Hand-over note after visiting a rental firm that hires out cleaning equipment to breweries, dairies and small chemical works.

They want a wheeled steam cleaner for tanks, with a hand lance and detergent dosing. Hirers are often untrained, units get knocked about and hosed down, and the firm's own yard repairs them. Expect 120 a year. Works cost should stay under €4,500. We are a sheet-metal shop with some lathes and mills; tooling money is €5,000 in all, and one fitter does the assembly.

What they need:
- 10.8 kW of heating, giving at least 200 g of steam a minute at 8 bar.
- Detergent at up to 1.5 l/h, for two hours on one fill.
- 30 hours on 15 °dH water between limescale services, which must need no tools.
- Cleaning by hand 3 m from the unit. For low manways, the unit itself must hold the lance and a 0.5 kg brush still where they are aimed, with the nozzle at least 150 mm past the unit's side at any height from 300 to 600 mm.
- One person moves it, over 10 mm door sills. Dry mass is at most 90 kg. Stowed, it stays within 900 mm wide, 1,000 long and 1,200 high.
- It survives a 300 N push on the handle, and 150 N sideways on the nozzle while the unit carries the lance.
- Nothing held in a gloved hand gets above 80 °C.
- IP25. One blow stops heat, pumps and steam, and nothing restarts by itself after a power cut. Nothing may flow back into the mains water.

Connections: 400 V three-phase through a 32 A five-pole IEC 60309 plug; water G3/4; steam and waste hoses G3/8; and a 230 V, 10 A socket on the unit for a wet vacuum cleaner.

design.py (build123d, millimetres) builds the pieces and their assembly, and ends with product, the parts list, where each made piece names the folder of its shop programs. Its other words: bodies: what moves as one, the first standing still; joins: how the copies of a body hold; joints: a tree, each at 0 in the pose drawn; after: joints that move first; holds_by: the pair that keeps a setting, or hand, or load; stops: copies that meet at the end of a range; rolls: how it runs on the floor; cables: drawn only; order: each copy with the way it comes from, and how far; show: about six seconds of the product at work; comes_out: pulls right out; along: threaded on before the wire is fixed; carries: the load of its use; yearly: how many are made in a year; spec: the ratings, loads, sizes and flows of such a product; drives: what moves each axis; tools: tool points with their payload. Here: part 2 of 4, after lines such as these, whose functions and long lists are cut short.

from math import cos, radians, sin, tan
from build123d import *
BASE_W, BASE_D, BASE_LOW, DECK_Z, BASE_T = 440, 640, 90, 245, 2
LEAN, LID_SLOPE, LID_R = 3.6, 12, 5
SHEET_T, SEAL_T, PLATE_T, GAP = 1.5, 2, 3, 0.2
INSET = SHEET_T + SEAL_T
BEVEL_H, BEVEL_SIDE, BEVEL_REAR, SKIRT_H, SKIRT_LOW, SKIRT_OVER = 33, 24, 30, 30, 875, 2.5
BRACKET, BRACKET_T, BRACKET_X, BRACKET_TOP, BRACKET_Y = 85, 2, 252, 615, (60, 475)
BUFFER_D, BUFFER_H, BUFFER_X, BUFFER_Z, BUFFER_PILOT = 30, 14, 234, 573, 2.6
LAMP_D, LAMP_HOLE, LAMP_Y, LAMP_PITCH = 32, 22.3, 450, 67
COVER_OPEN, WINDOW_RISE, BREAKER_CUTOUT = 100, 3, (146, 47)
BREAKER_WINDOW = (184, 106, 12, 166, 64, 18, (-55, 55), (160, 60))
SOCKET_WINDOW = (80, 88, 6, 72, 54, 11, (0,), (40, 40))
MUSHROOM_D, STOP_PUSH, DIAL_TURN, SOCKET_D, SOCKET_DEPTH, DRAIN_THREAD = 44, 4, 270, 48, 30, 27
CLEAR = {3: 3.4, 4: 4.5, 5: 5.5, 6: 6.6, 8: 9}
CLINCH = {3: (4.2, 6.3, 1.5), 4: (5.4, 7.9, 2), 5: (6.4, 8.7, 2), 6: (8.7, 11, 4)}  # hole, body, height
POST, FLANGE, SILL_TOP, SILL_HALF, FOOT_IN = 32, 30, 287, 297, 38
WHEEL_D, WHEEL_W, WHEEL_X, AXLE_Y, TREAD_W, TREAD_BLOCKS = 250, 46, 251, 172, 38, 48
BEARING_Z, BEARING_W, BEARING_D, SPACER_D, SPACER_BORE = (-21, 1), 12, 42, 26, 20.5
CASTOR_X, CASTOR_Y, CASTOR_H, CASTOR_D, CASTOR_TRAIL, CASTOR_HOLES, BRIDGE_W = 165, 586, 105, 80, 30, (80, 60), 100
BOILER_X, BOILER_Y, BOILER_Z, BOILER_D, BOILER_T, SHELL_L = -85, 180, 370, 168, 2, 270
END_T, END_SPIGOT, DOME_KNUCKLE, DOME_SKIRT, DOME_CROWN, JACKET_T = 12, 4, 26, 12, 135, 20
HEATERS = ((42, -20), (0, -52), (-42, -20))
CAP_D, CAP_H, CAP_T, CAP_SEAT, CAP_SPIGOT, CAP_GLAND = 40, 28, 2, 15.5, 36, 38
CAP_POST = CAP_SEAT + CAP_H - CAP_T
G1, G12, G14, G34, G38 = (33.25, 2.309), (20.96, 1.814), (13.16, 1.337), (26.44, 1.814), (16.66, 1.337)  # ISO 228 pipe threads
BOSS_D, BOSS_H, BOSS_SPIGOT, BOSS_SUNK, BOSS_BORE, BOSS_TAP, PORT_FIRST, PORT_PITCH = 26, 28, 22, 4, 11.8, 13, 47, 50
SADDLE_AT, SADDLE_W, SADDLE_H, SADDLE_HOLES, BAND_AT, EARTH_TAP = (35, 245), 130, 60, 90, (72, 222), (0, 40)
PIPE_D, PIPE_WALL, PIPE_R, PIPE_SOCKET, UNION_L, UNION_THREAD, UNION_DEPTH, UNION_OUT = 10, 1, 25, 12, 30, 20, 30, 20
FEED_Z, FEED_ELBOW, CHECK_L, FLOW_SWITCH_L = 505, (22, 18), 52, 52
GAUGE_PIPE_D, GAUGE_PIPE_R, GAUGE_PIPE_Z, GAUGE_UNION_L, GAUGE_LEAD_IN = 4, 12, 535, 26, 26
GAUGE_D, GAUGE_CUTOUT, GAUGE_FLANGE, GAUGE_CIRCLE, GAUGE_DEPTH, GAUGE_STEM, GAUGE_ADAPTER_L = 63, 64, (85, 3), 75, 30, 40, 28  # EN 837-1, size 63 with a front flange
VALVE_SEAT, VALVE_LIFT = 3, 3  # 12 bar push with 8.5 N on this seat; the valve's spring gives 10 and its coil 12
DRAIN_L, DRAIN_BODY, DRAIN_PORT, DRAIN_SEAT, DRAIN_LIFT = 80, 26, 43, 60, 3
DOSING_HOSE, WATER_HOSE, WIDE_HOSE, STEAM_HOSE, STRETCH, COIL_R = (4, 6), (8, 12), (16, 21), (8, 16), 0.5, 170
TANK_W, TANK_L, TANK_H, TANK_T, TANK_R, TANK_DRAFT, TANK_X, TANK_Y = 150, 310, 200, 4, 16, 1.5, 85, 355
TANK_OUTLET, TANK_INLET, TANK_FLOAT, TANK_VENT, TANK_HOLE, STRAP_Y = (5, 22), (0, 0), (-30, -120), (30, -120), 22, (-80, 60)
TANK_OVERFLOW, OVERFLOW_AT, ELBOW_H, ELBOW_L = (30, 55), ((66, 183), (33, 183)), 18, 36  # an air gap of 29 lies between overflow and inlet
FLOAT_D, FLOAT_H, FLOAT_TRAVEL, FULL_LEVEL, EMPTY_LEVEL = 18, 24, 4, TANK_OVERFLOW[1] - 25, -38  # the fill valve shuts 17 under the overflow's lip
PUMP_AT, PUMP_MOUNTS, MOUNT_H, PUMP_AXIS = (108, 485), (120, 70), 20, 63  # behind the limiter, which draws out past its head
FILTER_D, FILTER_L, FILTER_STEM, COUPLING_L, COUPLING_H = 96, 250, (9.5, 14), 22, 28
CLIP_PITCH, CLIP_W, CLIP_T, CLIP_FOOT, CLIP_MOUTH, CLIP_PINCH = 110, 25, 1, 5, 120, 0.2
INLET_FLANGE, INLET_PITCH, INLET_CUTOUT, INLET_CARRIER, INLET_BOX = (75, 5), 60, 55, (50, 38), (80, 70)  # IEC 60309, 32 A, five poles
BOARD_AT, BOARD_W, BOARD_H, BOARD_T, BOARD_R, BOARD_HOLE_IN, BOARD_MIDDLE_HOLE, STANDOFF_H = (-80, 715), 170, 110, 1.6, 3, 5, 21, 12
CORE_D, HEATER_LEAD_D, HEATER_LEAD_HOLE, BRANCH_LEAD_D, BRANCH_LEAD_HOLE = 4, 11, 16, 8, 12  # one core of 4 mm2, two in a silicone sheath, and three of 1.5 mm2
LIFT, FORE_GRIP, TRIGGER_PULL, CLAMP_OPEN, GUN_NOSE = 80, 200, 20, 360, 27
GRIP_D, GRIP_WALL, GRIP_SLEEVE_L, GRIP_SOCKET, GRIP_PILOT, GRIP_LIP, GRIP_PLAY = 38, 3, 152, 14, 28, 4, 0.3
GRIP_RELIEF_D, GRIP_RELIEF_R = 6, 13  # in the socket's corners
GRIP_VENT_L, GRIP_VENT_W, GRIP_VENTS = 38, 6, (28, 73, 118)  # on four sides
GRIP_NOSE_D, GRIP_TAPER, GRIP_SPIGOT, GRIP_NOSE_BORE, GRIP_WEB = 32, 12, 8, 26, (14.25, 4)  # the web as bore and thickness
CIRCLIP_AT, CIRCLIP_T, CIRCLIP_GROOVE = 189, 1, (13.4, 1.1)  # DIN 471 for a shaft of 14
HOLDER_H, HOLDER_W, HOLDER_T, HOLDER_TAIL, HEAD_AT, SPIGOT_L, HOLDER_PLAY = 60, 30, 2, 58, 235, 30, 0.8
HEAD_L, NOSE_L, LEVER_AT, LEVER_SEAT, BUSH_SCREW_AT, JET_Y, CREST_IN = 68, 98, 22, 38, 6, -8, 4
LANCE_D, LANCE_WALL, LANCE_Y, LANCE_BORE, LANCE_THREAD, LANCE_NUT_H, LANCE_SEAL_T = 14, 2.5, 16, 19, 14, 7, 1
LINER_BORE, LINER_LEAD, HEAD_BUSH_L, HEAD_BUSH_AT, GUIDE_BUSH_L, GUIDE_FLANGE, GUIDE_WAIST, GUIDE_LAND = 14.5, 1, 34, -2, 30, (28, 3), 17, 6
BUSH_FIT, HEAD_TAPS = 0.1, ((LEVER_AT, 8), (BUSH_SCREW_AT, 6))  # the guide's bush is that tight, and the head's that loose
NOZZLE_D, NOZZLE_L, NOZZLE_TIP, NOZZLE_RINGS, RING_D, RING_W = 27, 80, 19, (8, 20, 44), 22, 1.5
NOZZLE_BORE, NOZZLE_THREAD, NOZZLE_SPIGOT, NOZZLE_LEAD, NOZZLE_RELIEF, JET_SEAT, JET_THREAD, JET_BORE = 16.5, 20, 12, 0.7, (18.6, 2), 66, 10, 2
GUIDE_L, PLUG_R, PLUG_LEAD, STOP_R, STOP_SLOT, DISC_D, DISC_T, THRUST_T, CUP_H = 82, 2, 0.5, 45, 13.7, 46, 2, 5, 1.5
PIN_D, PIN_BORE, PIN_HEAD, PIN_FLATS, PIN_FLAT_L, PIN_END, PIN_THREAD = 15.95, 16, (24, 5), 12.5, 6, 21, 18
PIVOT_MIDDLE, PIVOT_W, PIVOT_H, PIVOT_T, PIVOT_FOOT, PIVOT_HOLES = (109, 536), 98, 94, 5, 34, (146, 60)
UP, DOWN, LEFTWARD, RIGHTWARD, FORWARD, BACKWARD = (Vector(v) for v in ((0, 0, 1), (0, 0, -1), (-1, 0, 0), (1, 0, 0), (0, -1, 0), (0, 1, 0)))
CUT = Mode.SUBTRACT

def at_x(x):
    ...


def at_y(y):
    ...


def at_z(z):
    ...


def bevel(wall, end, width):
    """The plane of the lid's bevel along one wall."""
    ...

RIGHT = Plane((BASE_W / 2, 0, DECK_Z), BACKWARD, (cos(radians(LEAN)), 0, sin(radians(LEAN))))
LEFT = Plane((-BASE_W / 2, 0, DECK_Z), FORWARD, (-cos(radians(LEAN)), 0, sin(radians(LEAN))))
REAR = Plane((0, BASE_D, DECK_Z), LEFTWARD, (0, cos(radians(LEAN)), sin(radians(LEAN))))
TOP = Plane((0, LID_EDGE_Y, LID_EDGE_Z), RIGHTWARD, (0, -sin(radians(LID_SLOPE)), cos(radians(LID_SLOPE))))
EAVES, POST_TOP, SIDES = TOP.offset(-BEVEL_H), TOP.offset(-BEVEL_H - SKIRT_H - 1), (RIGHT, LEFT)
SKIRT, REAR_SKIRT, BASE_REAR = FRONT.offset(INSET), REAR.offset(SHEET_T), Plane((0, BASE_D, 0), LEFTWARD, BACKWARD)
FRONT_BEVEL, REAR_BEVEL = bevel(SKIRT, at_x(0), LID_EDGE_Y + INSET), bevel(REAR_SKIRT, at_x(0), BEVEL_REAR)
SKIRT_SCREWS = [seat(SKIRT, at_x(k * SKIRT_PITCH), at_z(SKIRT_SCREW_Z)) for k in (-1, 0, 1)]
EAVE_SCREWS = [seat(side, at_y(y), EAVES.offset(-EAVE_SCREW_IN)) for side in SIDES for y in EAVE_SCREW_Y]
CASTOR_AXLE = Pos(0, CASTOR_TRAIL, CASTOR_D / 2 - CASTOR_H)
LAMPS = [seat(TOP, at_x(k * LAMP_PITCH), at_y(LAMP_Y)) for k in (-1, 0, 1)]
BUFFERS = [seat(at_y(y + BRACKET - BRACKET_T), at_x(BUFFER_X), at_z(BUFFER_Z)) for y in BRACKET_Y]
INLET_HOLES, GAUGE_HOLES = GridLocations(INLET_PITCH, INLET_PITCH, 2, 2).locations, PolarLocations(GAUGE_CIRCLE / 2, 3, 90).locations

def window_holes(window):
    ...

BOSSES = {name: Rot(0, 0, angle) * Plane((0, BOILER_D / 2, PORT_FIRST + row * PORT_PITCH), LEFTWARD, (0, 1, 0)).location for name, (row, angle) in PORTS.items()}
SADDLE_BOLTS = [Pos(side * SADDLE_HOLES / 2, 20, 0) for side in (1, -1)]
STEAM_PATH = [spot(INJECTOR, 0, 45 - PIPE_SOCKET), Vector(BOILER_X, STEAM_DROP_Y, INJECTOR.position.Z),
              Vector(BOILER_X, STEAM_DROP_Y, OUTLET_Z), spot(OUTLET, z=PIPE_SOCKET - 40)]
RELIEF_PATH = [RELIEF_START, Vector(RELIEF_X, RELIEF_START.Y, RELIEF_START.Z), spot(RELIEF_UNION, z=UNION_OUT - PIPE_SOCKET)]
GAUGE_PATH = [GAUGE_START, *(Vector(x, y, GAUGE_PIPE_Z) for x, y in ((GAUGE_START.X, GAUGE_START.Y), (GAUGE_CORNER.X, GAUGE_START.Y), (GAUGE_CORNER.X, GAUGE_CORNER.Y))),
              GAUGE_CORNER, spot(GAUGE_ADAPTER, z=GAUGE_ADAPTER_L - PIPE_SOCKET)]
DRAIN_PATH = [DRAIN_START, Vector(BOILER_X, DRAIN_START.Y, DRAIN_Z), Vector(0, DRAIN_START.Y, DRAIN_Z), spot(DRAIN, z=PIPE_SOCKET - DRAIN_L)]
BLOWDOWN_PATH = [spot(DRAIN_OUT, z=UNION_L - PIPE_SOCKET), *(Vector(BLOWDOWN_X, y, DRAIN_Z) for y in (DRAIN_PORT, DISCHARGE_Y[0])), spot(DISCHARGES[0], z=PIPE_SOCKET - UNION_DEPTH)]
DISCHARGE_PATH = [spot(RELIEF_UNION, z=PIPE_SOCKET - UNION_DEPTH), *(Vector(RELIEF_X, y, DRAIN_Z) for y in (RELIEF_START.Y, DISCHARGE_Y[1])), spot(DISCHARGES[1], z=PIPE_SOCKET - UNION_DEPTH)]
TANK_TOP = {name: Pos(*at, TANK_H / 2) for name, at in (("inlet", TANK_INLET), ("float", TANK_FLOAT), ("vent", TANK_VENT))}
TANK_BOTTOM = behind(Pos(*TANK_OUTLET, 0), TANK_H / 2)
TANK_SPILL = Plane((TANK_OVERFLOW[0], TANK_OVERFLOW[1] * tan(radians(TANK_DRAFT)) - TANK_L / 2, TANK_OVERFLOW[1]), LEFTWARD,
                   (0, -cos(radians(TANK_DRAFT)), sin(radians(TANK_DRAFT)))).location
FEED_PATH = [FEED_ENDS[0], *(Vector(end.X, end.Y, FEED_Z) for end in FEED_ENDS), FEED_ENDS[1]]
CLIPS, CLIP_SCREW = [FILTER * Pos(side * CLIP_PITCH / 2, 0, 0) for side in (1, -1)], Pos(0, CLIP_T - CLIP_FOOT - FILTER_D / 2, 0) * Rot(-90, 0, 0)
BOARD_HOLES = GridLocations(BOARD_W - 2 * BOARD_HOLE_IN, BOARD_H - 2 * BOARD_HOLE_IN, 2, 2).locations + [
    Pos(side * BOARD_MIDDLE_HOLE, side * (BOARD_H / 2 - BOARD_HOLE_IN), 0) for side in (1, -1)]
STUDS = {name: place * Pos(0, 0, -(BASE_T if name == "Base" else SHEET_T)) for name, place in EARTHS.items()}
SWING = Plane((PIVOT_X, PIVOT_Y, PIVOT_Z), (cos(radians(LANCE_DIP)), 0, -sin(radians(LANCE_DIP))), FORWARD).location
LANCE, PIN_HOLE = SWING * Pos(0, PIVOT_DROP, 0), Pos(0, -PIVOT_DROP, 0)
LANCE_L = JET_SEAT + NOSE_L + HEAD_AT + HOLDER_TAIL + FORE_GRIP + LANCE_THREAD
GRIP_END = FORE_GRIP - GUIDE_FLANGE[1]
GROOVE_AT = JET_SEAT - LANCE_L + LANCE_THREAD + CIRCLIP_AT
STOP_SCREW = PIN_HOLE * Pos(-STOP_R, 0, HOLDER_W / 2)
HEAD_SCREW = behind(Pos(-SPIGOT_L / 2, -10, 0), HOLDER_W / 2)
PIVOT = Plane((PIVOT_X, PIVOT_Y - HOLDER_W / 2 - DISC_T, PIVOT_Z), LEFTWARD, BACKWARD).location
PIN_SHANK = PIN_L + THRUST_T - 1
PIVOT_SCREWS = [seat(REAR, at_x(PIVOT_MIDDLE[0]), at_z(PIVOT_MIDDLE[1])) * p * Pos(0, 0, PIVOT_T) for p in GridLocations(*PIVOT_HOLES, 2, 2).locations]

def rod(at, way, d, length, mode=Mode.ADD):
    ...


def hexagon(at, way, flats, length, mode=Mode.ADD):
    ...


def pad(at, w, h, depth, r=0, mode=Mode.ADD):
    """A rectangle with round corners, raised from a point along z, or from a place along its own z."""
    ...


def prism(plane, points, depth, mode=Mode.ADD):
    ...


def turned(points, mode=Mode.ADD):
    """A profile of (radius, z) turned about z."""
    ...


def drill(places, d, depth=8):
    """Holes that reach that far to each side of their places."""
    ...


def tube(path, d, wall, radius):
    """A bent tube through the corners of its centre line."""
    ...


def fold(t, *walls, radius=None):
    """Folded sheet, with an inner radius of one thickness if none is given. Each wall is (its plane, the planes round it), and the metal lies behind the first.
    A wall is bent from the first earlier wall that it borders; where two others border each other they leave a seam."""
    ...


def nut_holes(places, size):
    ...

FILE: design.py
def make_lid():
    """Four bevels. The skirts lap over the front and rear panels, and the side flanges lie behind the side gaskets.
    The mitres are welded shut and ground after folding, and drawn open"""
    own = TOP.location.inverse()
    local = lambda *planes: [Plane(own * plane.location) for plane in planes]
    flanges = [side.offset(-INSET) for side in SIDES]
    slopes, flanges = local(*(bevel(flange, at_y(0), BEVEL_SIDE) for flange in flanges)), local(*flanges)
    top, front, rear, skirt, rear_skirt, hem = local(TOP, FRONT_BEVEL, REAR_BEVEL, SKIRT, REAR_SKIRT, EAVES.offset(-SKIRT_H))
    first, last = local(at_y(SHEET_T + 1), REAR.offset(-1))
    with BuildPart() as lid:
        fold(SHEET_T, (top, [front, slopes[0], rear, slopes[1]]),
             *((slope, [top, front, flange, rear]) for slope, flange in zip(slopes, flanges)),
             (front, [top, slopes[0], skirt, slopes[1]]), (rear, [top, slopes[0], rear_skirt, slopes[1]]),
             *((flange, [slope, first, hem, last]) for slope, flange in zip(slopes, flanges)),
             (skirt, [front, *local(RIGHT.offset(SKIRT_OVER), at_z(SKIRT_LOW), LEFT.offset(SKIRT_OVER))]), (rear_skirt, [rear, flanges[0], hem, flanges[1]]),
             radius=LID_R)
        drill([own * p for p in LAMPS], LAMP_HOLE)
        drill([own * p for p in SKIRT_SCREWS], CLEAR[4])
        nut_holes([own * p for p in EAVE_SCREWS], 4)
        drill([own * STUDS["Lid"]], 4)
    return lid.part


def make_hose_bracket():
    """An upturned channel, welded to a side panel; the supply cable is coiled round the two on the right."""
    top, root, end, low = at_z(BRACKET_TOP), RIGHT.offset(GAP), at_x(BRACKET_X), at_z(BRACKET_TOP - BRACKET)
    legs = at_y(0), at_y(BRACKET)
    with BuildPart() as bracket:
        fold(BRACKET_T, (top, [legs[0], end, legs[1], root]), *((leg, [top, end, low, root]) for leg in legs))
        drill([Pos(0, -BRACKET_Y[0], 0) * BUFFERS[0]], 4)
    return bracket.part


def make_buffer():
    """Keeps the cable's plug, tucked into a bracket, off the paint."""
    with BuildPart() as buffer:
        rod((0, 0, 0), UP, BUFFER_D, BUFFER_H)
        chamfer(buffer.edges().sort_by(Axis.Z)[-1], 1)
        rod((0, 0, 0), UP, BUFFER_PILOT, BUFFER_H - 2, CUT)  # pilot for a tapping screw
    return buffer.part


# Boiler

def make_boiler_shell():
    """Rolled and seam welded"""
    with BuildPart() as shell:
        rod((0, 0, END_T), UP, BOILER_D, SHELL_L)
        rod((0, 0, END_T), UP, BOILER_D - 2 * BOILER_T, SHELL_L, CUT)
        drill(BOSSES.values(), BOSS_SPIGOT + GAP)
    return shell.part


def dome_line(out):
    """The torispherical end, that far outside the boiler's inner face: skirt, knuckle and crown."""
    inner, knuckle, crown = BOILER_D / 2 - BOILER_T, DOME_KNUCKLE + out, DOME_CROWN + out
    centre = Vector(inner - DOME_KNUCKLE, DOME_SKIRT)
    pole = Vector(0, DOME_SKIRT - ((DOME_CROWN - DOME_KNUCKLE) ** 2 - centre.X ** 2) ** 0.5)
    blend = pole + (centre - pole).normalized() * crown
    return [Line((inner + out, 0), (inner + out, DOME_SKIRT)), RadiusArc((inner + out, DOME_SKIRT), blend, -knuckle), RadiusArc(blend, pole + Vector(0, crown), -crown)]


def dome(z, inside, outside):
    with BuildSketch(Plane.XZ.shift_origin((0, 0, z))) as section:
        with BuildLine():
            a, b = dome_line(inside), dome_line(outside)
            Line(a[0] @ 0, b[0] @ 0)
            Line(a[-1] @ 1, b[-1] @ 1)
        make_face()
    revolve(section.sketch, Axis.Z)


def make_boiler_dome():
    """Spun, and butt welded to the shell"""
    with BuildPart() as end:
        dome(0, 0, BOILER_T)
    return end.part


def make_heater_plate():
    """The boiler's flat end, with three G1 threads"""
    r, spigot, top = BOILER_D / 2, BOILER_D / 2 - BOILER_T - GAP / 2, END_T + END_SPIGOT
    with BuildPart() as plate:
        turned([(0, 0), (r - 1, 0), (r, 1), (r, END_T), (spigot, END_T), (spigot, top - 1), (spigot - 1, top), (0, top)])
        drill([Pos(*at) for at in HEATERS], G1[0], top)
        rod(EARTH_TAP, UP, 4, 8, CUT)
        rod(EARTH_TAP, UP, 3.3, 11, CUT)
    return plate.part


def make_boiler_boss():
    """A G1/4 socket, set into the shell"""
    bore, thread, spigot, r = BOSS_BORE / 2, G14[0] / 2, BOSS_SPIGOT / 2, BOSS_D / 2
    with BuildPart() as boss:
        turned([(bore, -BOSS_SUNK), (spigot - 0.5, -BOSS_SUNK), (spigot, 0.5 - BOSS_SUNK), (spigot, 0), (r, 0), (r, BOSS_H - 0.5), (r - 0.5, BOSS_H),
                (thread, BOSS_H), (thread, BOSS_H - BOSS_TAP), (bore, BOSS_H - BOSS_TAP)])
    return boss.part


def make_boiler_saddle():
    """An angle that cradles the shell, with two weld nuts on its foot"""
    web, foot, ends = at_y(0), at_z(0), (at_x(-SADDLE_W / 2), at_x(SADDLE_W / 2))
    with BuildPart() as saddle:
        fold(PLATE_T, (web, [foot, ends[0], at_z(SADDLE_H), ends[1]]), (foot, [web, ends[0], at_y(POST), ends[1]]))
        rod((0, 0, BOILER_Z - DECK_Z), BACKWARD, BOILER_D + GAP / 2, PLATE_T, CUT)
        drill(SADDLE_BOLTS, CLEAR[6])
    return saddle.part


def from_start(path):
    return [p - path[0] for p in path]


def make_steam_pipe():
    """From the injector to the outlet in the base; its long drop takes up the heat's stretch"""
    with BuildPart() as pipe:
        tube(from_start(STEAM_PATH), PIPE_D, PIPE_WALL, PIPE_R)
    return pipe.part


def make_relief_pipe():
    """Leads the safety valve's steam down to a union in the deck"""
    with BuildPart() as pipe:
        tube(from_start(RELIEF_PATH), PIPE_D, PIPE_WALL, PIPE_R)
    return pipe.part


def make_discharge_pipe():
    """Takes the safety valve's steam on, out through the base's left side"""
    with BuildPart() as pipe:
        tube(from_start(DISCHARGE_PATH), PIPE_D, PIPE_WALL, PIPE_R)
    return pipe.part


def make_drain_pipe():
    """From the boiler's lowest point to the blow-down valve in the base's front"""
    with BuildPart() as pipe:
        tube(from_start(DRAIN_PATH), PIPE_D, PIPE_WALL, PIPE_R)
    return pipe.part


def make_blowdown_pipe():
    """From the blow-down valve out through the base's left side"""
    with BuildPart() as pipe:
        tube(from_start(BLOWDOWN_PATH), PIPE_D, PIPE_WALL, PIPE_R)
    return pipe.part


def make_feed_pipe():
    """From the flow switch to the check valve; it drops into both from above, and its arch gives with the pump's mounts"""
    with BuildPart() as pipe:
        tube(from_start(FEED_PATH), PIPE_D, PIPE_WALL, PIPE_R)
    return pipe.part


def make_gauge_pipe():
    """Its falling leg fills with condensate, which keeps the steam out of the gauge"""
    with BuildPart() as pipe:
        tube(from_start(GAUGE_PATH), GAUGE_PIPE_D, PIPE_WALL, GAUGE_PIPE_R)
    return pipe.part


def tank_body(inset):
    """The tank, that far inside its mould, with draft from the parting at half height."""
    with BuildPart() as body:
        with BuildSketch():
            RectangleRounded(TANK_W - 2 * inset, TANK_L - 2 * inset, 1.5 * TANK_R - inset)
        extrude(amount=TANK_H / 2 - inset, taper=TANK_DRAFT)
        fillet(body.edges().group_by(Axis.Z)[-1], TANK_R - inset)
        mirror(about=Plane.XY)
    return body.part


def make_tank():
    """6 litres up to its overflow, and 5.3 up to the upper float; one holds cold water and one detergent"""
    outside, inside = tank_body(0), tank_body(TANK_T)
    with BuildPart() as tank:
        add(outside)
        add(inside, mode=CUT)
        drill([*TANK_TOP.values(), TANK_BOTTOM, TANK_SPILL], TANK_HOLE)
    return tank.part


# Lance

def make_pivot_bracket():
    """A hat whose face stands upright on the leaning rear panel; the curved slot ends the lift"""
    face, foot, (x, z) = Plane(PIVOT), REAR.offset(PIVOT_T), PIVOT_MIDDLE
    ends = [at_z(z + side * PIVOT_H / 2) for side in (1, -1)]
    legs, toes = ([at_x(x + side * (PIVOT_W / 2 + out)) for side in (1, -1)] for out in (0, PIVOT_FOOT))
    with BuildPart() as bracket:
        fold(PIVOT_T, (face, [legs[0], ends[0], legs[1], ends[1]]), *((leg, [face, ends[0], foot, ends[1]]) for leg in legs),
             *((foot, [leg, ends[0], toe, ends[1]]) for leg, toe in zip(legs, toes)))
        drill(PIVOT_SCREWS, CLEAR[6])
        drill([PIVOT], PIN_BORE + GAP)
        with BuildSketch(SWING * Pos(0, 0, HOLDER_W / 2 + DISC_T)):
            with BuildLine(mode=Mode.PRIVATE) as arc:
                CenterArc((0, 0), STOP_R, 180.4, LIFT - 0.8)
            SlotArc(arc.wire(), STOP_SLOT)
        extrude(amount=PIVOT_T, mode=CUT)
    return bracket.part


def make_pivot_pin():
    """Welded into the bracket from behind; two flats for the thrust washer, and M12 at its end"""
    r, head, low, tip = PIN_D / 2, PIN_HEAD[0] / 2, -PIVOT_T - PIN_HEAD[1], PIN_SHANK + PIN_END
    with BuildPart() as pin:
        turned([(0, low), (head - 0.5, low), (head, low + 0.5), (head, -PIVOT_T), (r, -PIVOT_T), (r, PIN_SHANK - 0.5), (r - 0.5, PIN_SHANK), (6, PIN_SHANK),
                (6, tip - 1), (5, tip), (0, tip)])
        for side in (1, -1):
            pad((0, side * (PIN_FLATS + PIN_D) / 2, PIN_SHANK), PIN_D, PIN_D, -PIN_FLAT_L, mode=CUT)
    return pin.part


def make_thrust_washer():
    """Keyed to the pin, so that swinging the lance doesn't turn the nut"""
    with BuildPart() as washer:
        rod((0, 0, 0), UP, DISC_D, THRUST_T)
        with BuildSketch() as hole:
            Circle(PIN_BORE / 2 + GAP)
            Rectangle(DISC_D, PIN_FLATS + 2 * GAP, mode=Mode.INTERSECT)
        extrude(hole.sketch, amount=THRUST_T, mode=CUT)
    return washer.part


def make_holder_tube():
    with BuildPart() as holder:
        with BuildSketch(at_x(-HOLDER_TAIL)):
            Rectangle(HOLDER_H, HOLDER_W)
            Rectangle(HOLDER_H - 2 * HOLDER_T, HOLDER_W - 2 * HOLDER_T, mode=CUT)
        extrude(amount=HOLDER_TAIL + HEAD_AT)
        drill([PIN_HOLE], PIN_BORE + 0.5, HOLDER_W)
        drill([STOP_SCREW], CLEAR[8])
        drill([Pos(HEAD_AT, 0, 0) * HEAD_SCREW], CLEAR[5])
    return holder.part


# The plugs take up the section's tolerance: each lies against the wall that its screw draws it to.
PLUG_SIZE = (HOLDER_H - 2 * HOLDER_T - HOLDER_PLAY, HOLDER_W - 2 * HOLDER_T - HOLDER_PLAY)
# The head's outline, anticlockwise from the tube's lower edge: x, y, and the corner's radius
HEAD_OUTLINE = [(0, -30, 0), (6, -30, 6), (12, -36, 3), (44, -36, 3), (50, -30, 6), (HEAD_L, -30, 2), (HEAD_L, 4, 6), (NOSE_L, 4, 1), (NOSE_L, 28, 1),
                (90, 31, 6), (76, 47, 5), (42, 47, 5), (34, LEVER_SEAT, 6), (0, LEVER_SEAT, 0)]


def head_side():
    with BuildSketch() as outline:
        with BuildLine():
            side = FilletPolyline(*(p[:2] for p in HEAD_OUTLINE), radius=[p[2] for p in HEAD_OUTLINE[1:-1]])
            Line(side @ 1, side @ 0)
        make_face()
    return outline.sketch

def make_holder_head():
    """Plugs the tube's lower end and guides the lance; its crest, stepped in on both sides, takes the clamping lever."""
    with BuildPart() as head:
        extrude(head_side(), amount=HOLDER_W / 2, both=True)
        with Locations(*((0, HOLDER_H / 2, side * HOLDER_W / 2) for side in (1, -1))):
            Box(NOSE_L, HOLDER_H, 2 * CREST_IN, align=(Align.MIN, Align.MIN, Align.CENTER), mode=CUT)
        pad(Pos(0, 0, -HOLDER_PLAY / 2) * at_x(0).location, *PLUG_SIZE, -SPIGOT_L, PLUG_R)
        rod((-SPIGOT_L, LANCE_Y, 0), RIGHTWARD, LANCE_BORE, SPIGOT_L + NOSE_L, CUT)
        chamfer(head.faces().sort_by(Axis.X)[0].outer_wire().edges(), PLUG_LEAD)
        chamfer(head.faces().sort_by(Axis.X)[0].inner_wires()[0].edges(), LINER_LEAD)
        rod((NOSE_L, LANCE_Y, 0), LEFTWARD, NOZZLE_THREAD, NOZZLE_SPIGOT + 2, CUT)  # M20 x 1
        for x, d in HEAD_TAPS:
            rod((x, LANCE_Y, 0), BACKWARD, d, HOLDER_H, CUT)
        rod((HEAD_L, JET_Y, 0), LEFTWARD, 10, JET_THREAD + 2, CUT)  # parks a spare jet
        rod((HEAD_L, JET_Y, 0), LEFTWARD, 9, JET_THREAD + 6, CUT)
        drill([HEAD_SCREW], 5, HOLDER_W)
    return head.part


def make_holder_guide():
    """Plugs the tube's upper end, guides the lance and bears on the pivot pin"""
    with BuildPart() as guide:
        pad(Pos(0, 0, HOLDER_PLAY / 2) * at_x(-HOLDER_TAIL).location, *PLUG_SIZE, GUIDE_L, PLUG_R)
        chamfer(guide.faces().sort_by(Axis.X)[-1].edges(), PLUG_LEAD)
        rod((-HOLDER_TAIL, LANCE_Y, 0), RIGHTWARD, LANCE_BORE, GUIDE_L, CUT)
        drill([PIN_HOLE], PIN_BORE, HOLDER_W)
        drill([STOP_SCREW], 8, HOLDER_W)
    return guide.part


def make_guide_bush():
    """Pressed into the guide; its waist keeps the heat back, and the fore grip stops on its flange"""
    bore, r, waist, (flange, high) = LINER_BORE / 2, (LANCE_BORE + BUSH_FIT) / 2, GUIDE_WAIST / 2, GUIDE_FLANGE
    with BuildPart() as bush:
        turned([(bore, GUIDE_BUSH_L), (r - 0.5, GUIDE_BUSH_L), (r, GUIDE_BUSH_L - 0.5), (r, GUIDE_BUSH_L - GUIDE_LAND), (waist, GUIDE_BUSH_L - GUIDE_LAND), (waist, GUIDE_LAND),
                (r, GUIDE_LAND), (r, 0), (flange / 2, 0), (flange / 2, -high), (bore + LINER_LEAD, -high), (bore, LINER_LEAD - high)])
    return bush.part


def make_head_bush():
    """Backs the lance under the clamping lever; a screw's tip holds it in the head"""
    bore, r = LINER_BORE / 2, (LANCE_BORE - BUSH_FIT) / 2
    with BuildPart() as bush:
        turned([(bore, HEAD_BUSH_L), (r - 0.5, HEAD_BUSH_L), (r, HEAD_BUSH_L - 0.5), (r, 0), (bore + LINER_LEAD, 0), (bore, LINER_LEAD)])
        for x, d in HEAD_TAPS:
            rod((0, 0, x - HEAD_BUSH_AT), BACKWARD, d + 0.5, LANCE_BORE, CUT)
    return bush.part


def make_lance_pipe():
    """M14 x 1 for the gun, and M10 x 1 inside its tip for the jet, so that it draws right out of the holder; grooved for the fore grip's circlip"""
    with BuildPart() as pipe:
        rod((0, 0, JET_SEAT), DOWN, LANCE_D, LANCE_L)
        rod((0, 0, JET_SEAT), DOWN, LANCE_D - 2 * LANCE_WALL, LANCE_L, CUT)
        rod((0, 0, JET_SEAT), DOWN, 10, JET_THREAD + 2, CUT)
        groove, top = CIRCLIP_GROOVE[0] / 2, GROOVE_AT + CIRCLIP_GROOVE[1]
        turned([(groove, GROOVE_AT), (LANCE_D, GROOVE_AT), (LANCE_D, top), (groove, top)], CUT)
    return pipe.part


def make_fore_grip():
    """A vented sleeve of heat-proof laminate, with 5 of felt and 4 of air round the lance and no metal in it. Its socket sits on the gun's hexagon, and the nose
    holds it there, so it neither slides nor turns"""
    r, bore, pilot = GRIP_D / 2, GRIP_D / 2 - GRIP_WALL, GRIP_PILOT / 2
    with BuildPart() as grip:
        turned([(pilot, -GRIP_SOCKET), (r - 1, -GRIP_SOCKET), (r, 1 - GRIP_SOCKET), (r, GRIP_SLEEVE_L), (bore, GRIP_SLEEVE_L), (bore, GRIP_LIP), (pilot, GRIP_LIP)])
        hexagon(ORIGIN, DOWN, GUN_NOSE + GRIP_PLAY, GRIP_SOCKET, CUT)
        with PolarLocations(GRIP_RELIEF_R, 6):
            Cylinder(GRIP_RELIEF_D / 2, GRIP_SOCKET, align=(Align.CENTER, Align.CENTER, Align.MAX), mode=CUT)
        for side in (Plane.XZ, Plane.YZ):
            with BuildSketch(side), Locations(*((0, z) for z in GRIP_VENTS)):
                SlotOverall(GRIP_VENT_L, GRIP_VENT_W, rotation=90)
            extrude(amount=GRIP_D, both=True, mode=CUT)
    return grip.part


def make_grip_nose():
    """The thermal break that carries the fore grip: only its thin web touches the lance, and lies against the circlip. Its end is the lance's stop"""
    r, nose, hollow, spigot = GRIP_D / 2, GRIP_NOSE_D / 2, GRIP_NOSE_BORE / 2, (GRIP_D - GRIP_PLAY) / 2 - GRIP_WALL
    start, web = GRIP_SLEEVE_L - GRIP_SPIGOT, CIRCLIP_AT - GRIP_WEB[1]
    with BuildPart() as piece:
        turned([(hollow, start), (spigot - 0.5, start), (spigot, start + 0.5), (spigot, GRIP_SLEEVE_L), (r, GRIP_SLEEVE_L), (r, GRIP_SLEEVE_L + 2), (nose, GRIP_SLEEVE_L + GRIP_TAPER),
                (nose, GRIP_END - 1), (nose - 1, GRIP_END), (hollow - 1, GRIP_END), (hollow - 1, CIRCLIP_AT), (GRIP_WEB[0] / 2, CIRCLIP_AT), (GRIP_WEB[0] / 2, web), (hollow, web)])
    return piece.part


NOZZLE_OUTSIDE = [(11, 0), (12, 1), (12, 8), (NOZZLE_D / 2, 16), (NOZZLE_D / 2, 42), (NOZZLE_TIP / 2 + 1.5, NOZZLE_L - 6), (NOZZLE_TIP / 2, NOZZLE_L)]


def make_nozzle():
    """Screwed into the holder's head; it shrouds the lance's hot tip, and the jet sits sunk in its mouth."""
    bore, r, neck = NOZZLE_BORE / 2, NOZZLE_THREAD / 2, NOZZLE_RELIEF[0] / 2
    spigot = [(bore, -NOZZLE_SPIGOT), (r - NOZZLE_LEAD, -NOZZLE_SPIGOT), (r, NOZZLE_LEAD - NOZZLE_SPIGOT), (r, -NOZZLE_RELIEF[1]), (neck, -NOZZLE_RELIEF[1]), (neck, 0)]  # M20 x 1
    with BuildPart() as nozzle:
        turned(spigot + NOZZLE_OUTSIDE + [(bore, NOZZLE_L)])
        for z in NOZZLE_RINGS:
            turned([(RING_D / 2, z), (NOZZLE_D, z), (NOZZLE_D, z + RING_W), (RING_D / 2, z + RING_W)], CUT)
    return nozzle.part


def make_control_board():
    with BuildPart() as board:
        pad((0, 0, 0), BOARD_W, BOARD_H, BOARD_T, BOARD_R)
        drill(BOARD_HOLES, 3.2)
    return board.part


# Bought parts, drawn to their outer sizes

ORIGIN = (0, 0, 0)


def make_screw(kind, d, length):
    head, high = {"button": (1.9 * d if d < 6 else 1.75 * d, 0.55 * d), "cap": ({5: 8.5, 6: 10, 8: 13}.get(d), d), "pan": (1.86 * d, 0.75 * d)}[kind]
    rim = [(head / 2, 0.15 * high), (0.45 * head, 0.4 * high), (0.34 * head, 0.75 * high), (0.2 * head, high)] if kind != "cap" else [(head / 2, 0.9 * high), (0.45 * head, high)]
    with BuildPart() as screw:
        turned([(0, -length), (0.39 * d, -length), (d / 2, 0.11 * d - length), (d / 2, 0), (head / 2, 0), *rim, (0, high)])
        hexagon((0, 0, high), DOWN, 0.8 * d if kind == "cap" else 0.6 * d, 0.55 * high, CUT)
    return screw.part


def make_pin(d, low, high, bore=0):
    """A set screw, stud, standoff, washer or bearing ring."""
    with BuildPart() as pin:
        turned([(bore / 2, low), (d / 2, low), (d / 2, high), (bore / 2, high)])
    return pin.part


def make_nut(d, flats, high, collar=0):
    with BuildPart() as nut:
        hexagon(ORIGIN, UP, flats, high)
        if collar:
            turned([(0, high), (0.47 * flats, high), (0.4 * flats, high + collar), (0, high + collar)])
        drill([Pos()], d, high + collar)
    return nut.part


def make_clinch_nut(d):
    shank, body, high = CLINCH[d]
    with BuildPart() as nut:
        turned([(d / 2, -0.9), (shank / 2, -0.9), (shank / 2, 0), (body / 2, 0), (body / 2, high), (d / 2, high)])
    return nut.part


def make_wheel_centre():
    """The bearing seats are 0.2 tight as sold, and drawn 0.08 tight"""
    seat_r, half = (BEARING_D - 0.08) / 2, WHEEL_W / 2
    face = [(28, half), (36, half - 7), (81, half - 7), (84, half - 1), (86, half - 4), (90, half), (105, half), (116, TREAD_W / 2), (116, TREAD_W / 2 - 4), (112, TREAD_W / 2 - 4)]
    with BuildPart() as centre:
        turned([(seat_r, half), *face, *((r, -z) for r, z in face[::-1]), (seat_r, -half), (seat_r, BEARING_Z[0] + BEARING_W), (18, BEARING_Z[0] + BEARING_W),
                (18, BEARING_Z[1] - GAP), (seat_r, BEARING_Z[1] - GAP), (seat_r, half - 7.5), (seat_r + 0.7, half - 7.5), (seat_r + 0.7, half - 4.8), (seat_r, half - 4.8)])
    return centre.part


def make_tyre():
    """Three staggered rows of blocks."""
    r, half, row = WHEEL_D / 2, TREAD_W / 2, TREAD_W / 3
    side = [(112, half - 4), (116, half - 4), (116, half), (r - 4, half), (r - 0.5, half - 4), (r, row / 2 + 1), (r - 3, row / 2 + 1), (r - 3, row / 2 - 1), (r, row / 2 - 1)]
    with BuildPart() as tyre:
        turned(side + [(x, -z) for x, z in side[::-1]])
        for k in (-1, 0, 1):
            with Locations((0, 0, k * (row + 1))), PolarLocations(r, TREAD_BLOCKS, 180 / TREAD_BLOCKS * (0.5 + abs(k))):
                Box(8, 4, row + 2 * abs(k), mode=CUT)
    return tyre.part


def make_hub_cap():
    r, half = BEARING_D / 2 - 0.1, WHEEL_W / 2
    with BuildPart() as cap:
        turned([(r - 2, half - 7), (r - 0.3, half - 7), (r + 0.55, half - 5.4), (r + 0.55, half - 5), (r, half - 5), (r, half), (r + 2, half), (r + 1, half + 1.5),
                (12, half + 2), (10, half + 5), (6, half + 7), (0, half + 7.5), (0, half + 5.5), (8, half + 4), (10.5, half), (r - 2, half - 0.5)])
    return cap.part


def make_castor_plate():
    with BuildPart() as plate:
        pad(ORIGIN, CASTOR_HOLES[0] + 24, CASTOR_HOLES[1] + 22, -3, 10)
        turned([(0, -3), (30, -3), (30, -8), (6, -8), (6, -16.1), (12, -16.1), (12, -19), (0, -19)])
        drill(GridLocations(*CASTOR_HOLES, 2, 2).locations, CLEAR[8])
    return plate.part


def make_castor_fork():
    """The brake's pedal tips down on to the wheel; it is drawn fixed"""
    y, z = CASTOR_AXLE.position.Y, CASTOR_AXLE.position.Z
    with BuildPart() as fork:
        turned([(6.05, -8.05), (31, -8.05), (31, -16), (6.05, -16)])
        for x in (-18, 15):
            prism(at_x(x), [(-24, -15), (24, -15), (44, -34), (70, -34), (70, -39), (y + 12, z), (y + 6, z - 10), (y - 8, z - 10), (-24, -24)], 3)
        pad((0, 78, -37), 36, 32, 3, 2)
        rod((-21, y, z), RIGHTWARD, 8, 42)
    return fork.part


def make_castor_wheel():
    with BuildPart() as wheel:
        turned([(4.05, -14.9), (10, -14.9), (12, -12), (CASTOR_D / 2 - 3, -12), (CASTOR_D / 2, -8), (CASTOR_D / 2, 8), (CASTOR_D / 2 - 3, 12), (12, 12), (10, 14.9), (4.05, 14.9)])
    return wheel.part


def hinge_of(window):
    return Pos(0, window[1] / 2 - 7, window[2] + 5)


def window_frame(window):
    w, h, depth, _, _, _, hinges, opening = window
    y, z = hinge_of(window).position.Y, hinge_of(window).position.Z
    with BuildSketch() as outline:
        RectangleRounded(w, h, 11)
    body = extrude(outline.sketch, amount=depth)
    fillet(body.edges().group_by(Axis.Z)[-1], 3)
    for x in hinges:
        for side in (1, -1):
            pad((x + side * 9, y - 1, depth - 1), 4, 10, 10, 1)
        rod((x - 9, y, z), RIGHTWARD, 3, 18)
    for place in window_holes(window):
        rod(place.position, UP, 4, min(depth - 1, 8), CUT)


def make_window_frame(window):
    with BuildPart() as frame:
        window_frame(window)
        pad((0, WINDOW_RISE, 0), *window[7], window[2], 2, CUT)
    return frame.part


def make_fascia():
    """Fills the breaker window round the switchgear."""
    with BuildPart() as fascia:
        pad((0, WINDOW_RISE, 0), *BREAKER_WINDOW[7], BREAKER_WINDOW[2] - 2, 2)
        pad(ORIGIN, *BREAKER_CUTOUT, BREAKER_WINDOW[2], 1, CUT)
    return fascia.part


def make_socket():
    """An earthed 230 V socket for a wet vacuum cleaner."""
    with BuildPart() as socket:
        window_frame(SOCKET_WINDOW)
        rod(ORIGIN, DOWN, SOCKET_D, SOCKET_DEPTH)
        rod((0, 0, SOCKET_WINDOW[2]), DOWN, SOCKET_WINDOW[7][0], 18, CUT)
        drill([Pos(side * 9.5, 0, -12) for side in (1, -1)], 5, 14)
    return socket.part


def make_window_cover(window):
    """A hollow lid with a catch tab below each hinge; the heel on each knuckle stops it when open."""
    w, h, depth, cover_w, cover_h, rise, hinges, _ = window
    y, z, turn = hinge_of(window).position.Y, hinge_of(window).position.Z, radians(COVER_OPEN)
    top = h / 2 - 18
    with BuildPart() as cover:
        pad((0, top - cover_h / 2, depth), cover_w, cover_h, rise, 5)
        fillet(cover.edges().group_by(Axis.Z)[-1], 2)
        low = top - cover_h
        prism(at_z(depth), [(-cover_w / 2 + 4, low + 2), (-cover_w / 2 + 4, 7 - h / 2), (-cover_w / 2 + 12, 4 - h / 2), (cover_w / 2 - 12, 4 - h / 2),
                            (cover_w / 2 - 4, 7 - h / 2), (cover_w / 2 - 4, low + 2)], 2)
        for x in hinges:
            tab = 0.75 * x
            prism(at_z(depth), [(tab - 15, 5 - h / 2), (tab - 10, -h / 2 - 3), (tab + 10, -h / 2 - 3), (tab + 15, 5 - h / 2)], 2)
            if x:
                pad((tab, 9 - h / 2, depth), 26, 4, 7, 1.5)
            rod((x - 6.8, y, z), RIGHTWARD, 9, 13.6)
            prism(at_x(x - 6.8), [(top - 2, z - 3), (y, z - 3), (y + 5 * sin(turn) + 6 * cos(turn), z - 5 * cos(turn) + 6 * sin(turn)), (top - 2, z + 4)], 13.6)
            rod((x - 7, y, z), RIGHTWARD, 3.2, 14, CUT)
            if rise > 12:
                rod((x, low - 9, depth), UP, 10, 8)
                rod((x, low - 9, depth + 8), DOWN, 5, 5, CUT)
        pad((0, top - cover_h / 2, depth), cover_w - 4, cover_h - 4, rise - 2, 3, CUT)
    return cover.part


def make_stop_switch():
    """For a 22.3 hole, with its backing plate."""
    with BuildPart() as switch:
        pad(ORIGIN, 63, 61, 4, 3)
        turned([(0, -44), (10.5, -44), (10.5, -16), (11, -16), (11, 4), (15, 4), (15, 15 - STOP_PUSH), (0, 15 - STOP_PUSH)])
        turned([(0, -9 - STOP_PUSH - 1), (8.1, -9 - STOP_PUSH - 1), (8.1, -6), (6.1, -6), (6.1, 15), (0, 15)], CUT)
    return switch.part


def make_stop_button():
    """A mushroom head, struck to stop."""
    r = MUSHROOM_D / 2
    with BuildPart() as button:
        with BuildSketch(Plane.XZ) as section:
            with BuildLine():
                Polyline((0, 28), (0, -9), (8, -9), (8, -6), (6, -6), (6, 15), (r - 1, 15), (r, 16), (r, 22), (r - 2, 24.5))
                RadiusArc((r - 2, 24.5), (0, 28), -59)
            make_face()
        revolve(section.sketch, Axis.Z)
    return button.part


def make_dial():
    """For a 22.3 hole; its ticks run from off to the full dose."""
    with BuildPart() as dial:
        turned([(0, -30), (10, -30), (10, -16), (11, -16), (11, 0), (19, 0), (19, 3), (0, 3)])
        turned([(0, -9), (4.1, -9), (4.1, -6), (3.1, -6), (3.1, 3), (0, 3)], CUT)
        with Locations((0, 0, 3)), PolarLocations(16, 7, 90 - DIAL_TURN / 2, DIAL_TURN, endpoint=True):
            Box(4, 0.8, 1, mode=CUT)
    return dial.part


def make_dial_knob():
    with BuildPart() as knob:
        turned([(0, -8.9), (4, -8.9), (4, -6.1), (3, -6.1), (3, 3.2), (12, 3.2), (11, 17), (0, 17)])
        pad(Rot(0, 0, DIAL_TURN / 2) * Pos(0, 6, 17), 2, 9, 1.5)
    return knob.part


def make_lamp():
    with BuildPart() as lamp:
        turned([(0, -36), (10, -36), (10, -16), (11, -16), (11, 0), (LAMP_D / 2, 0), (LAMP_D / 2, 6), (LAMP_D / 2 - 1, 7), (10, 7), (10, 2), (0, 2)])
    return lamp.part


def make_lens():
    with BuildPart() as lens:
        turned([(8, 2.5), (10, 2.5), (10, 7), (LAMP_D / 2 - 1, 7), (LAMP_D / 2 - 1, 16), (LAMP_D / 2 - 3, 18), (0, 18.5), (0, 16), (8, 15.5)])
    return lens.part


def make_drain():
    """The blow-down valve: the boiler comes in behind its seat, and leaves by the port in its side."""
    r, port = DRAIN_BODY / 2, (-DRAIN_BODY / 2, 0, -DRAIN_PORT)
    with BuildPart() as drain:
        with BuildSketch():
            RegularPolygon(20, 6, major_radius=False)
        extrude(amount=9)
        turned([(15.5, 9), (16, 6.5), (20, 6.5), (24, 4.5), (24, 9)], CUT)
        turned([(0, 0), (DRAIN_THREAD / 2, 0), (DRAIN_THREAD / 2, -22), (r, -22), (r, -DRAIN_SEAT - 4), (9, -DRAIN_SEAT - 4), (9, -DRAIN_L), (0, -DRAIN_L)])
        rod((0, 0, 9), DOWN, G12[0], 14, CUT)
        turned([(0, -5), (5.5, -5), (5.5, DRAIN_LIFT - 10), (7, DRAIN_LIFT - 10), (7, -29), (3, -29), (3, -33), (8, -33), (8, -DRAIN_SEAT), (4, -DRAIN_SEAT),
                (4, -DRAIN_L), (0, -DRAIN_L)], CUT)
        rod((0, 0, -DRAIN_L), UP, PIPE_D, PIPE_SOCKET, CUT)
        rod(port, RIGHTWARD, G14[0], 10, CUT)
    return drain.part


def make_drain_spindle():
    """Captive in its valve, and turned only by a 6 mm key."""
    with BuildPart() as spindle:
        turned([(0, -10), (7, -10), (7, -28), (2.95, -28), (2.95, 6 - DRAIN_SEAT), (5.5, 6 - DRAIN_SEAT), (5.5, -DRAIN_SEAT), (0, -DRAIN_SEAT)])
        hexagon((0, 0, -10), DOWN, 6, 8, CUT)
    return spindle.part


def make_drain_plug():
    """Keeps dirt out of the spindle's key socket; it lies outside the gland and holds no pressure."""
    with BuildPart() as plug:
        turned([(0, -2), (G12[0] / 2, -2), (G12[0] / 2, 9), (12.5, 9), (12.5, 14), (11.5, 15), (0, 15)])
    return plug.part


def make_inlet():
    """IEC 60309, 32 A, five poles, with its terminal carrier behind the flange."""
    (side, high), (carrier, deep) = INLET_FLANGE, INLET_CARRIER
    with BuildPart() as inlet:
        pad(ORIGIN, side, side, high, 8)
        turned([(0, high), (31.5, high), (31.5, 86), (29, 86), (29, 44), (0, 44)])
        with Locations((0, 0, 62)), PolarLocations(16, 5):
            Cylinder(3, 38)
        drill(INLET_HOLES, CLEAR[4])
        rod(ORIGIN, DOWN, carrier, deep)
        with Locations((0, 0, -deep)), PolarLocations(16, 5):
            Cylinder(3, 24, mode=CUT)
    return inlet.part


def make_back_box():
    """Shuts the inlet's terminals in. The inlet's screws draw its rim on to the skirt; the seal in that rim isn't drawn"""
    (side, deep), wall = INLET_BOX, 3
    with BuildPart() as box:
        pad(ORIGIN, side, side, deep, 10)
        pad(ORIGIN, side - 2 * wall, side - 2 * wall, deep - wall, 10 - wall, CUT)
        for hole in INLET_HOLES:
            rod(hole.position, UP, 16, deep - wall)
            rod(hole.position, UP, 4, 12, CUT)
        rod((0, 0, deep), DOWN, 33, 10)
        rod((0, 0, deep), DOWN, 25, 10, CUT)
    return box.part


def make_gauge():
    """Size 63, with a sealed front flange and G1/4 in the middle of its back; its ticks are 2 bar apart."""
    r, (flange, high) = GAUGE_D / 2, GAUGE_FLANGE
    with BuildPart() as gauge:
        turned([(0, -GAUGE_DEPTH), (r - 2, -GAUGE_DEPTH), (r, 2 - GAUGE_DEPTH), (r, 0), (flange / 2, 0), (flange / 2, high), (r + 1, high), (r, high + 4), (r - 2, high + 4),
                (r - 2, high), (0, high)])
        hexagon((0, 0, -GAUGE_DEPTH), DOWN, 17, GAUGE_STEM - GAUGE_DEPTH)
        rod((0, 0, -GAUGE_STEM), DOWN, G14[0], 11)
        rod((0, 0, -GAUGE_STEM), DOWN, 3, 11, CUT)
        with Locations((0, 0, high)), PolarLocations(r - 6, 9, -45, 270, endpoint=True):
            Box(5, 0.8, 1, mode=CUT)
        pad(Rot(0, 0, 135) * Pos(0, 8, high), 1.5, 26, 1.5)
        drill(GAUGE_HOLES, 3.6)
    return gauge.part


def make_gauge_adapter():
    with BuildPart() as adapter:
        hexagon(ORIGIN, UP, 19, 15)
        hexagon(ORIGIN, UP, 10, GAUGE_ADAPTER_L)
        rod(ORIGIN, UP, G14[0], 13, CUT)
        drill([Pos()], 3, GAUGE_ADAPTER_L)
        rod((0, 0, GAUGE_ADAPTER_L), DOWN, GAUGE_PIPE_D, PIPE_SOCKET, CUT)
    return adapter.part


def make_heater():
    """Three hairpin elements in a hexagon head, with six terminals round the post for its cap."""
    with BuildPart() as heater:
        hexagon((0, 0, 1.5), UP, 41, 14)
        rod((0, 0, CAP_SEAT), UP, CAP_SPIGOT, 6)
        rod((0, 0, CAP_SEAT), UP, CAP_SPIGOT - 5, 6, CUT)
        rod((0, 0, CAP_SEAT), UP, 8, CAP_H - CAP_T)
        rod((0, 0, CAP_POST), DOWN, 4, 10, CUT)
        rod((0, 0, 1.5), DOWN, G1[0], 15)
        with Locations((0, 0, 22)), PolarLocations(11, 6):
            Cylinder(2.5, 16)
        with Locations((0, 0, -130)), PolarLocations(10, 6):
            Cylinder(4, 240)
        rod((0, 0, -244), DOWN, 29, 8)
    return heater.part


def make_heater_cap():
    """Seals the terminals in; it is turned so that its M20 gland faces the lead, and held by the screw in its middle."""
    middle = Vector(0, 0, CAP_SEAT + CAP_H / 2)
    with BuildPart() as cap:
        rod((0, 0, CAP_SEAT), UP, CAP_D, CAP_H)
        rod(middle, FORWARD, 20, CAP_GLAND)
        hexagon(middle + FORWARD * (CAP_D / 2 + 2), FORWARD, 24, 12)
        rod((0, 0, CAP_SEAT), UP, CAP_SPIGOT, CAP_H - CAP_T, CUT)
        rod((0, 0, CAP_POST), UP, CLEAR[4], CAP_T, CUT)
        rod(middle, FORWARD, HEATER_LEAD_D, CAP_GLAND, CUT)
    return cap.part


def make_jacket():
    ends = END_T + SHELL_L
    with BuildPart() as jacket:
        turned([(BOILER_D / 2 + GAP / 4, z) for z in (ends, 0)] + [(BOILER_D / 2 + JACKET_T, z) for z in (0, ends)])
        dome(ends, BOILER_T + GAP / 4, BOILER_T + JACKET_T)
        drill([place * Pos(0, 0, JACKET_T / 2) for place in BOSSES.values()], BOSS_D + 4, JACKET_T)
        for z in SADDLE_AT:
            pad((0, -BOILER_D / 2, z - 3), SADDLE_W + 4, 2 * (BOILER_D / 2 - BOILER_Z + DECK_Z + SADDLE_H) + 4, PLATE_T + 6, mode=CUT)
    return jacket.part


def stem(flats=19, high=10):
    """The G1/4 thread and hexagon of a boiler fitting."""
    rod(ORIGIN, DOWN, G14[0], 10)
    hexagon(ORIGIN, UP, flats, high)


def make_level_probe():
    with BuildPart() as probe:
        stem()
        turned([(0, -88), (2, -88), (2, -10), (5, -10), (5, 10), (6.5, 10), (6.5, 28), (4, 30), (4, 38), (0, 38)])
    return probe.part


def make_safety_valve():
    with BuildPart() as valve:
        stem(22)
        turned([(0, 10), (13, 10), (13, 40), (10, 44), (10, 76), (12, 76), (12, 88), (0, 88)])
        hexagon((10, 0, 25), RIGHTWARD, 17, 22)
        rod((0, 0, -10), UP, 7, 24, CUT)
        rod((0, 0, 25), RIGHTWARD, 8, 32, CUT)
        rod((32, 0, 25), LEFTWARD, PIPE_D, PIPE_SOCKET, CUT)
    return valve.part


def make_pressure_switch():
    with BuildPart() as switch:
        stem()
        turned([(0, 10), (5, 10), (5, 44), (18, 50), (18, 86), (16, 88), (0, 88)])
    return switch.part


def make_thermostat(length):
    with BuildPart() as thermostat:
        stem()
        turned([(0, -length), (4, -length), (4, 10), (11, 10), (11, 30), (5, 32), (5, 38), (0, 38)])
    return thermostat.part


def make_union(length, socket):
    """A straight G1/4 fitting for a pipe or hose of that diameter."""
    with BuildPart() as union:
        stem(17, length - 14)
        rod(ORIGIN, UP, 14, length)
        hexagon((0, 0, length - 11), UP, 17, 11)
        drill([Pos()], min(socket, 8), length)
        rod((0, 0, length), DOWN, socket, PIPE_SOCKET, CUT)
    return union.part


def make_feed_elbow():
    """Stands the check valve upright."""
    out, high = FEED_ELBOW
    with BuildPart() as elbow:
        stem(17, high)
        rod((9, 0, high), LEFTWARD, 20, out + 9)
        rod((0, 0, -10), UP, 8, high + 10, CUT)
        rod((-out, 0, high), RIGHTWARD, 9, out + 5, CUT)
        rod((-out, 0, high), RIGHTWARD, G14[0], 12, CUT)
    return elbow.part


def make_steam_valve():
    with BuildPart() as valve:
        stem(19, 7)
        pad((0, 3, 7), 28, 38, 24, 3)
        pad((0, 0, 31), 34, 34, 44, 5)
        pad((-14, 0, 66), 28, 26, 22, 3)
        rod((0, 0, -10), UP, 6, 21, CUT)
        rod(ORIGIN, UP, VALVE_SEAT, 14, CUT)
        turned([(0, 14), (8, 14), (8, 23), (5.1, 23), (5.1, 50 + VALVE_LIFT), (0, 50 + VALVE_LIFT)], CUT)
        rod((0, 0, 18), BACKWARD, 7, 22, CUT)
        rod((0, 22, 18), FORWARD, G14[0], 11, CUT)
    return valve.part


def make_injector():
    """A tee with a check valve in its branch, for the detergent."""
    with BuildPart() as tee:
        rod(ORIGIN, FORWARD, G14[0], 10)
        hexagon(ORIGIN, BACKWARD, 17, 45)
        hexagon((0, 21, 0), UP, 12, 28)
        rod((0, -10, 0), BACKWARD, 7, 55, CUT)
        rod((0, 45, 0), FORWARD, PIPE_D, PIPE_SOCKET, CUT)
    return tee.part


def make_bulkhead(thread, flange, out, nose, depth, body):
    """A fitting that stands in a panel, held by a nut behind it: its thread, its flange, and its length and diameter on each side."""
    with BuildPart() as fitting:
        turned([(0, -depth), (body / 2, -depth), (body / 2, -14), (thread / 2, -14), (thread / 2, 0), (flange / 2, 0), (flange / 2, 4), (flange / 2 - 1, 5),
                (nose / 2, 5), (nose / 2, out - 1), (nose / 2 - 1, out), (0, out)])
    return fitting.part


def make_outlet():
    """G3/8 quick coupling with two contacts for the trigger."""
    with BuildPart() as outlet:
        add(make_bulkhead(24, 40, 22, 28, 40, 20))
        rod((0, 0, -40), UP, 8, 62, CUT)
        rod((0, 0, 22), DOWN, G38[0], 13, CUT)
        rod((0, 0, -40), UP, PIPE_D, PIPE_SOCKET, CUT)
    return outlet.part


def make_relief_union():
    with BuildPart() as union:
        add(make_bulkhead(UNION_THREAD, 26, UNION_OUT, 17, UNION_DEPTH, 17))
        drill([Pos()], 8, UNION_DEPTH)
        for z, way in ((UNION_OUT, DOWN), (-UNION_DEPTH, UP)):
            rod((0, 0, z), way, PIPE_D, PIPE_SOCKET, CUT)
    return union.part


def make_discharge_elbow():
    """Points at the floor; its G3/8 socket takes a drain hose."""
    with BuildPart() as elbow:
        add(make_bulkhead(UNION_THREAD, 28, 32, 24, UNION_DEPTH, 17))
        rod((0, 0, 20), FORWARD, 22, 40)
        rod((0, 0, -UNION_DEPTH), UP, 8, UNION_DEPTH + 20, CUT)
        rod((0, 5, 20), FORWARD, 14, 45, CUT)
        rod((0, -40, 20), BACKWARD, G38[0], 13, CUT)
        rod((0, 0, -UNION_DEPTH), UP, PIPE_D, PIPE_SOCKET, CUT)
    return elbow.part


def spigot(at, way, hose, length):
    """Takes a hose of that bore, under a clip."""
    rod(at, way, hose[0] + STRETCH, length)


def make_filler():
    """Its neck turns up outside the panel, and its mouth stands 100 above the tank."""
    with BuildPart() as filler:
        add(make_bulkhead(40, 56, 46, 36, 16, 22))
        spigot(ORIGIN, DOWN, WIDE_HOSE, 36)
        rod((0, 0, 31), BACKWARD, 30, 22)
        rod((0, 20, 31), BACKWARD, 44, 20)
        rod((0, 0, -36), UP, WIDE_HOSE[0] - 2.5, 67, CUT)
        rod((0, -7, 31), BACKWARD, 26, 47, CUT)
        rod((0, 23, 31), BACKWARD, 39, 17, CUT)
    return filler.part


def make_filler_cap():
    with BuildPart() as cap:
        turned([(0, 3), (24, 3), (25, 2), (25, -10), (22, -10), (22, 0), (0, 0)])
    return cap.part


def make_fill_valve():
    """G3/4 inlet with strainer and solenoid; it is put through the panel from inside."""
    with BuildPart() as valve:
        rod((0, 0, -SHEET_T), UP, G34[0], 26)
        rod((0, 0, -SHEET_T), DOWN, 38, 36)
        pad((0, 32, -35), 30, 34, 30, 3)
        spigot((16, 0, -22), RIGHTWARD, WATER_HOSE, 18)
        rod((0, 0, 25), DOWN, 16, 20, CUT)
    return valve.part


def make_lime_filter():
    """1.6 litres of resin soften 600 litres of 15 dH water, 40 hours of steaming; its colour shows through the window when it is spent."""
    d, length = FILTER_STEM
    with BuildPart() as cartridge:
        rod((-FILTER_L / 2, 0, 0), RIGHTWARD, FILTER_D, FILTER_L)
        fillet(cartridge.edges().filter_by(GeomType.CIRCLE), 6)
        for way in (RIGHTWARD, LEFTWARD):
            rod(way * FILTER_L / 2, way, d - 1, length)
            rod(way * (FILTER_L / 2 + 4), way, d, length - 4)
    return cartridge.part


def make_filter_clip():
    """Open toward the window, and drawn a little into the cartridge that it grips."""
    r, back, half = FILTER_D / 2 - CLIP_PINCH, -FILTER_D / 2 - CLIP_FOOT, radians(CLIP_MOUTH / 2)
    with BuildPart() as clip:
        with BuildSketch(Plane.YZ):
            for out, mode in ((CLIP_T, Mode.ADD), (0, CUT)):
                Circle(r + out, mode=mode)
                Rectangle(-back - CLIP_T + out, 2 * (10 + out), align=(Align.MAX, Align.CENTER), mode=mode)
            Polygon((0, 0), *((FILTER_L * cos(half), side * FILTER_L * sin(half)) for side in (-1, 1)), align=None, mode=CUT)
            with PolarLocations(r + 4, 2, -CLIP_MOUTH / 2, CLIP_MOUTH, endpoint=True):
                Circle(4)
                Circle(4 - CLIP_T, mode=CUT)
        extrude(amount=CLIP_W / 2, both=True)
        drill([CLIP_SCREW], CLEAR[4])
    return clip.part


def make_filter_coupling():
    """Latches on the cartridge's stem, lets go when its two buttons are pinched, and shuts its hose off."""
    d, length = FILTER_STEM
    with BuildPart() as coupling:
        rod(ORIGIN, RIGHTWARD, 18, COUPLING_L)
        rod((6, -11, 0), BACKWARD, 10, 22)
        spigot((COUPLING_L - 5, 0, 0), UP, WATER_HOSE, COUPLING_H)
        rod(ORIGIN, RIGHTWARD, d - 0.9, length, CUT)
        rod((3.9, 0, 0), RIGHTWARD, d + 0.1, length - 3.8, CUT)
    return coupling.part

def make_tank_fitting(kind):
    """Pushed into a tank's wall in its EPDM sleeve, whose lip springs out behind it."""
    r = TANK_HOLE / 2
    with BuildPart() as fitting:
        turned([(0, -9), (r - 1, -9), (r + 0.6, -TANK_T - 1.4), (r + 0.6, -TANK_T - 0.8), (r, -TANK_T - 0.8), (r, 0), (15, 0), (15, 4), (0, 4)])
        if kind == "float":
            rod(ORIGIN, UP, 12, 14)
            rod(ORIGIN, DOWN, 8, TANK_H / 2 - EMPTY_LEVEL + FLOAT_H / 2)
            for level in (FULL_LEVEL, EMPTY_LEVEL):  # each float is drawn fixed, halfway between its collars
                middle = level - TANK_H / 2
                rod((0, 0, middle - FLOAT_H / 2), UP, FLOAT_D, FLOAT_H)
                rod((0, 0, middle - FLOAT_H / 2 - FLOAT_TRAVEL), UP, 8, FLOAT_H)
                for way in (UP, DOWN):
                    rod(Vector(0, 0, middle) + way * (FLOAT_H / 2 + FLOAT_TRAVEL), way, 12, 2)
        elif kind == "vent":
            turned([(0, 4), (6, 4), (6, 10), (12, 10), (11, 16), (0, 17)])
        elif kind == "elbow":
            rod(ORIGIN, UP, 12, 26)
            spigot((0, 0, 20), BACKWARD, DOSING_HOSE, 22)
        elif kind == "wide elbow":
            rod(ORIGIN, UP, 22, ELBOW_H + 12)
            spigot((0, 0, ELBOW_H), BACKWARD, WIDE_HOSE, ELBOW_L)
            rod((0, 0, -9), UP, 16, ELBOW_H + 17, CUT)
            rod((0, 0, ELBOW_H), BACKWARD, WIDE_HOSE[0] - 2.5, ELBOW_L, CUT)
        else:
            spigot(ORIGIN, UP, WATER_HOSE, 26)
            drill([Pos()], WATER_HOSE[0] - 2, 26)
    return fitting.part


def make_strap():
    """Runs over its tank and through two slots in the shelf; drawn without its buckle"""
    w, h = TANK_W / 2, TANK_H / 2
    tank = tank_body(0)
    with BuildPart() as strap:
        with BuildSketch(Plane.XZ) as loop:
            Polygon((w + 1, 0), (w - 1.3, h + 1), (1.3 - w, h + 1), (-w - 1, 0), (-w - 1, -h - SHEET_T - 1), (w + 1, -h - SHEET_T - 1), align=None)
            fillet(loop.vertices().group_by(Axis.Y)[-1], TANK_R + 1)
            Rectangle(TANK_W, h + SHEET_T, align=(Align.CENTER, Align.MAX), mode=CUT)
        extrude(amount=12.5, both=True)
        add(tank, mode=CUT)
    return strap.part


def make_rubber_mount():
    with BuildPart() as mount:
        turned([(0, -9), (3, -9), (3, 0), (10, 0), (8.5, MOUNT_H / 2), (10, MOUNT_H), (3, MOUNT_H), (3, MOUNT_H + 14), (0, MOUNT_H + 14)])
    return mount.part
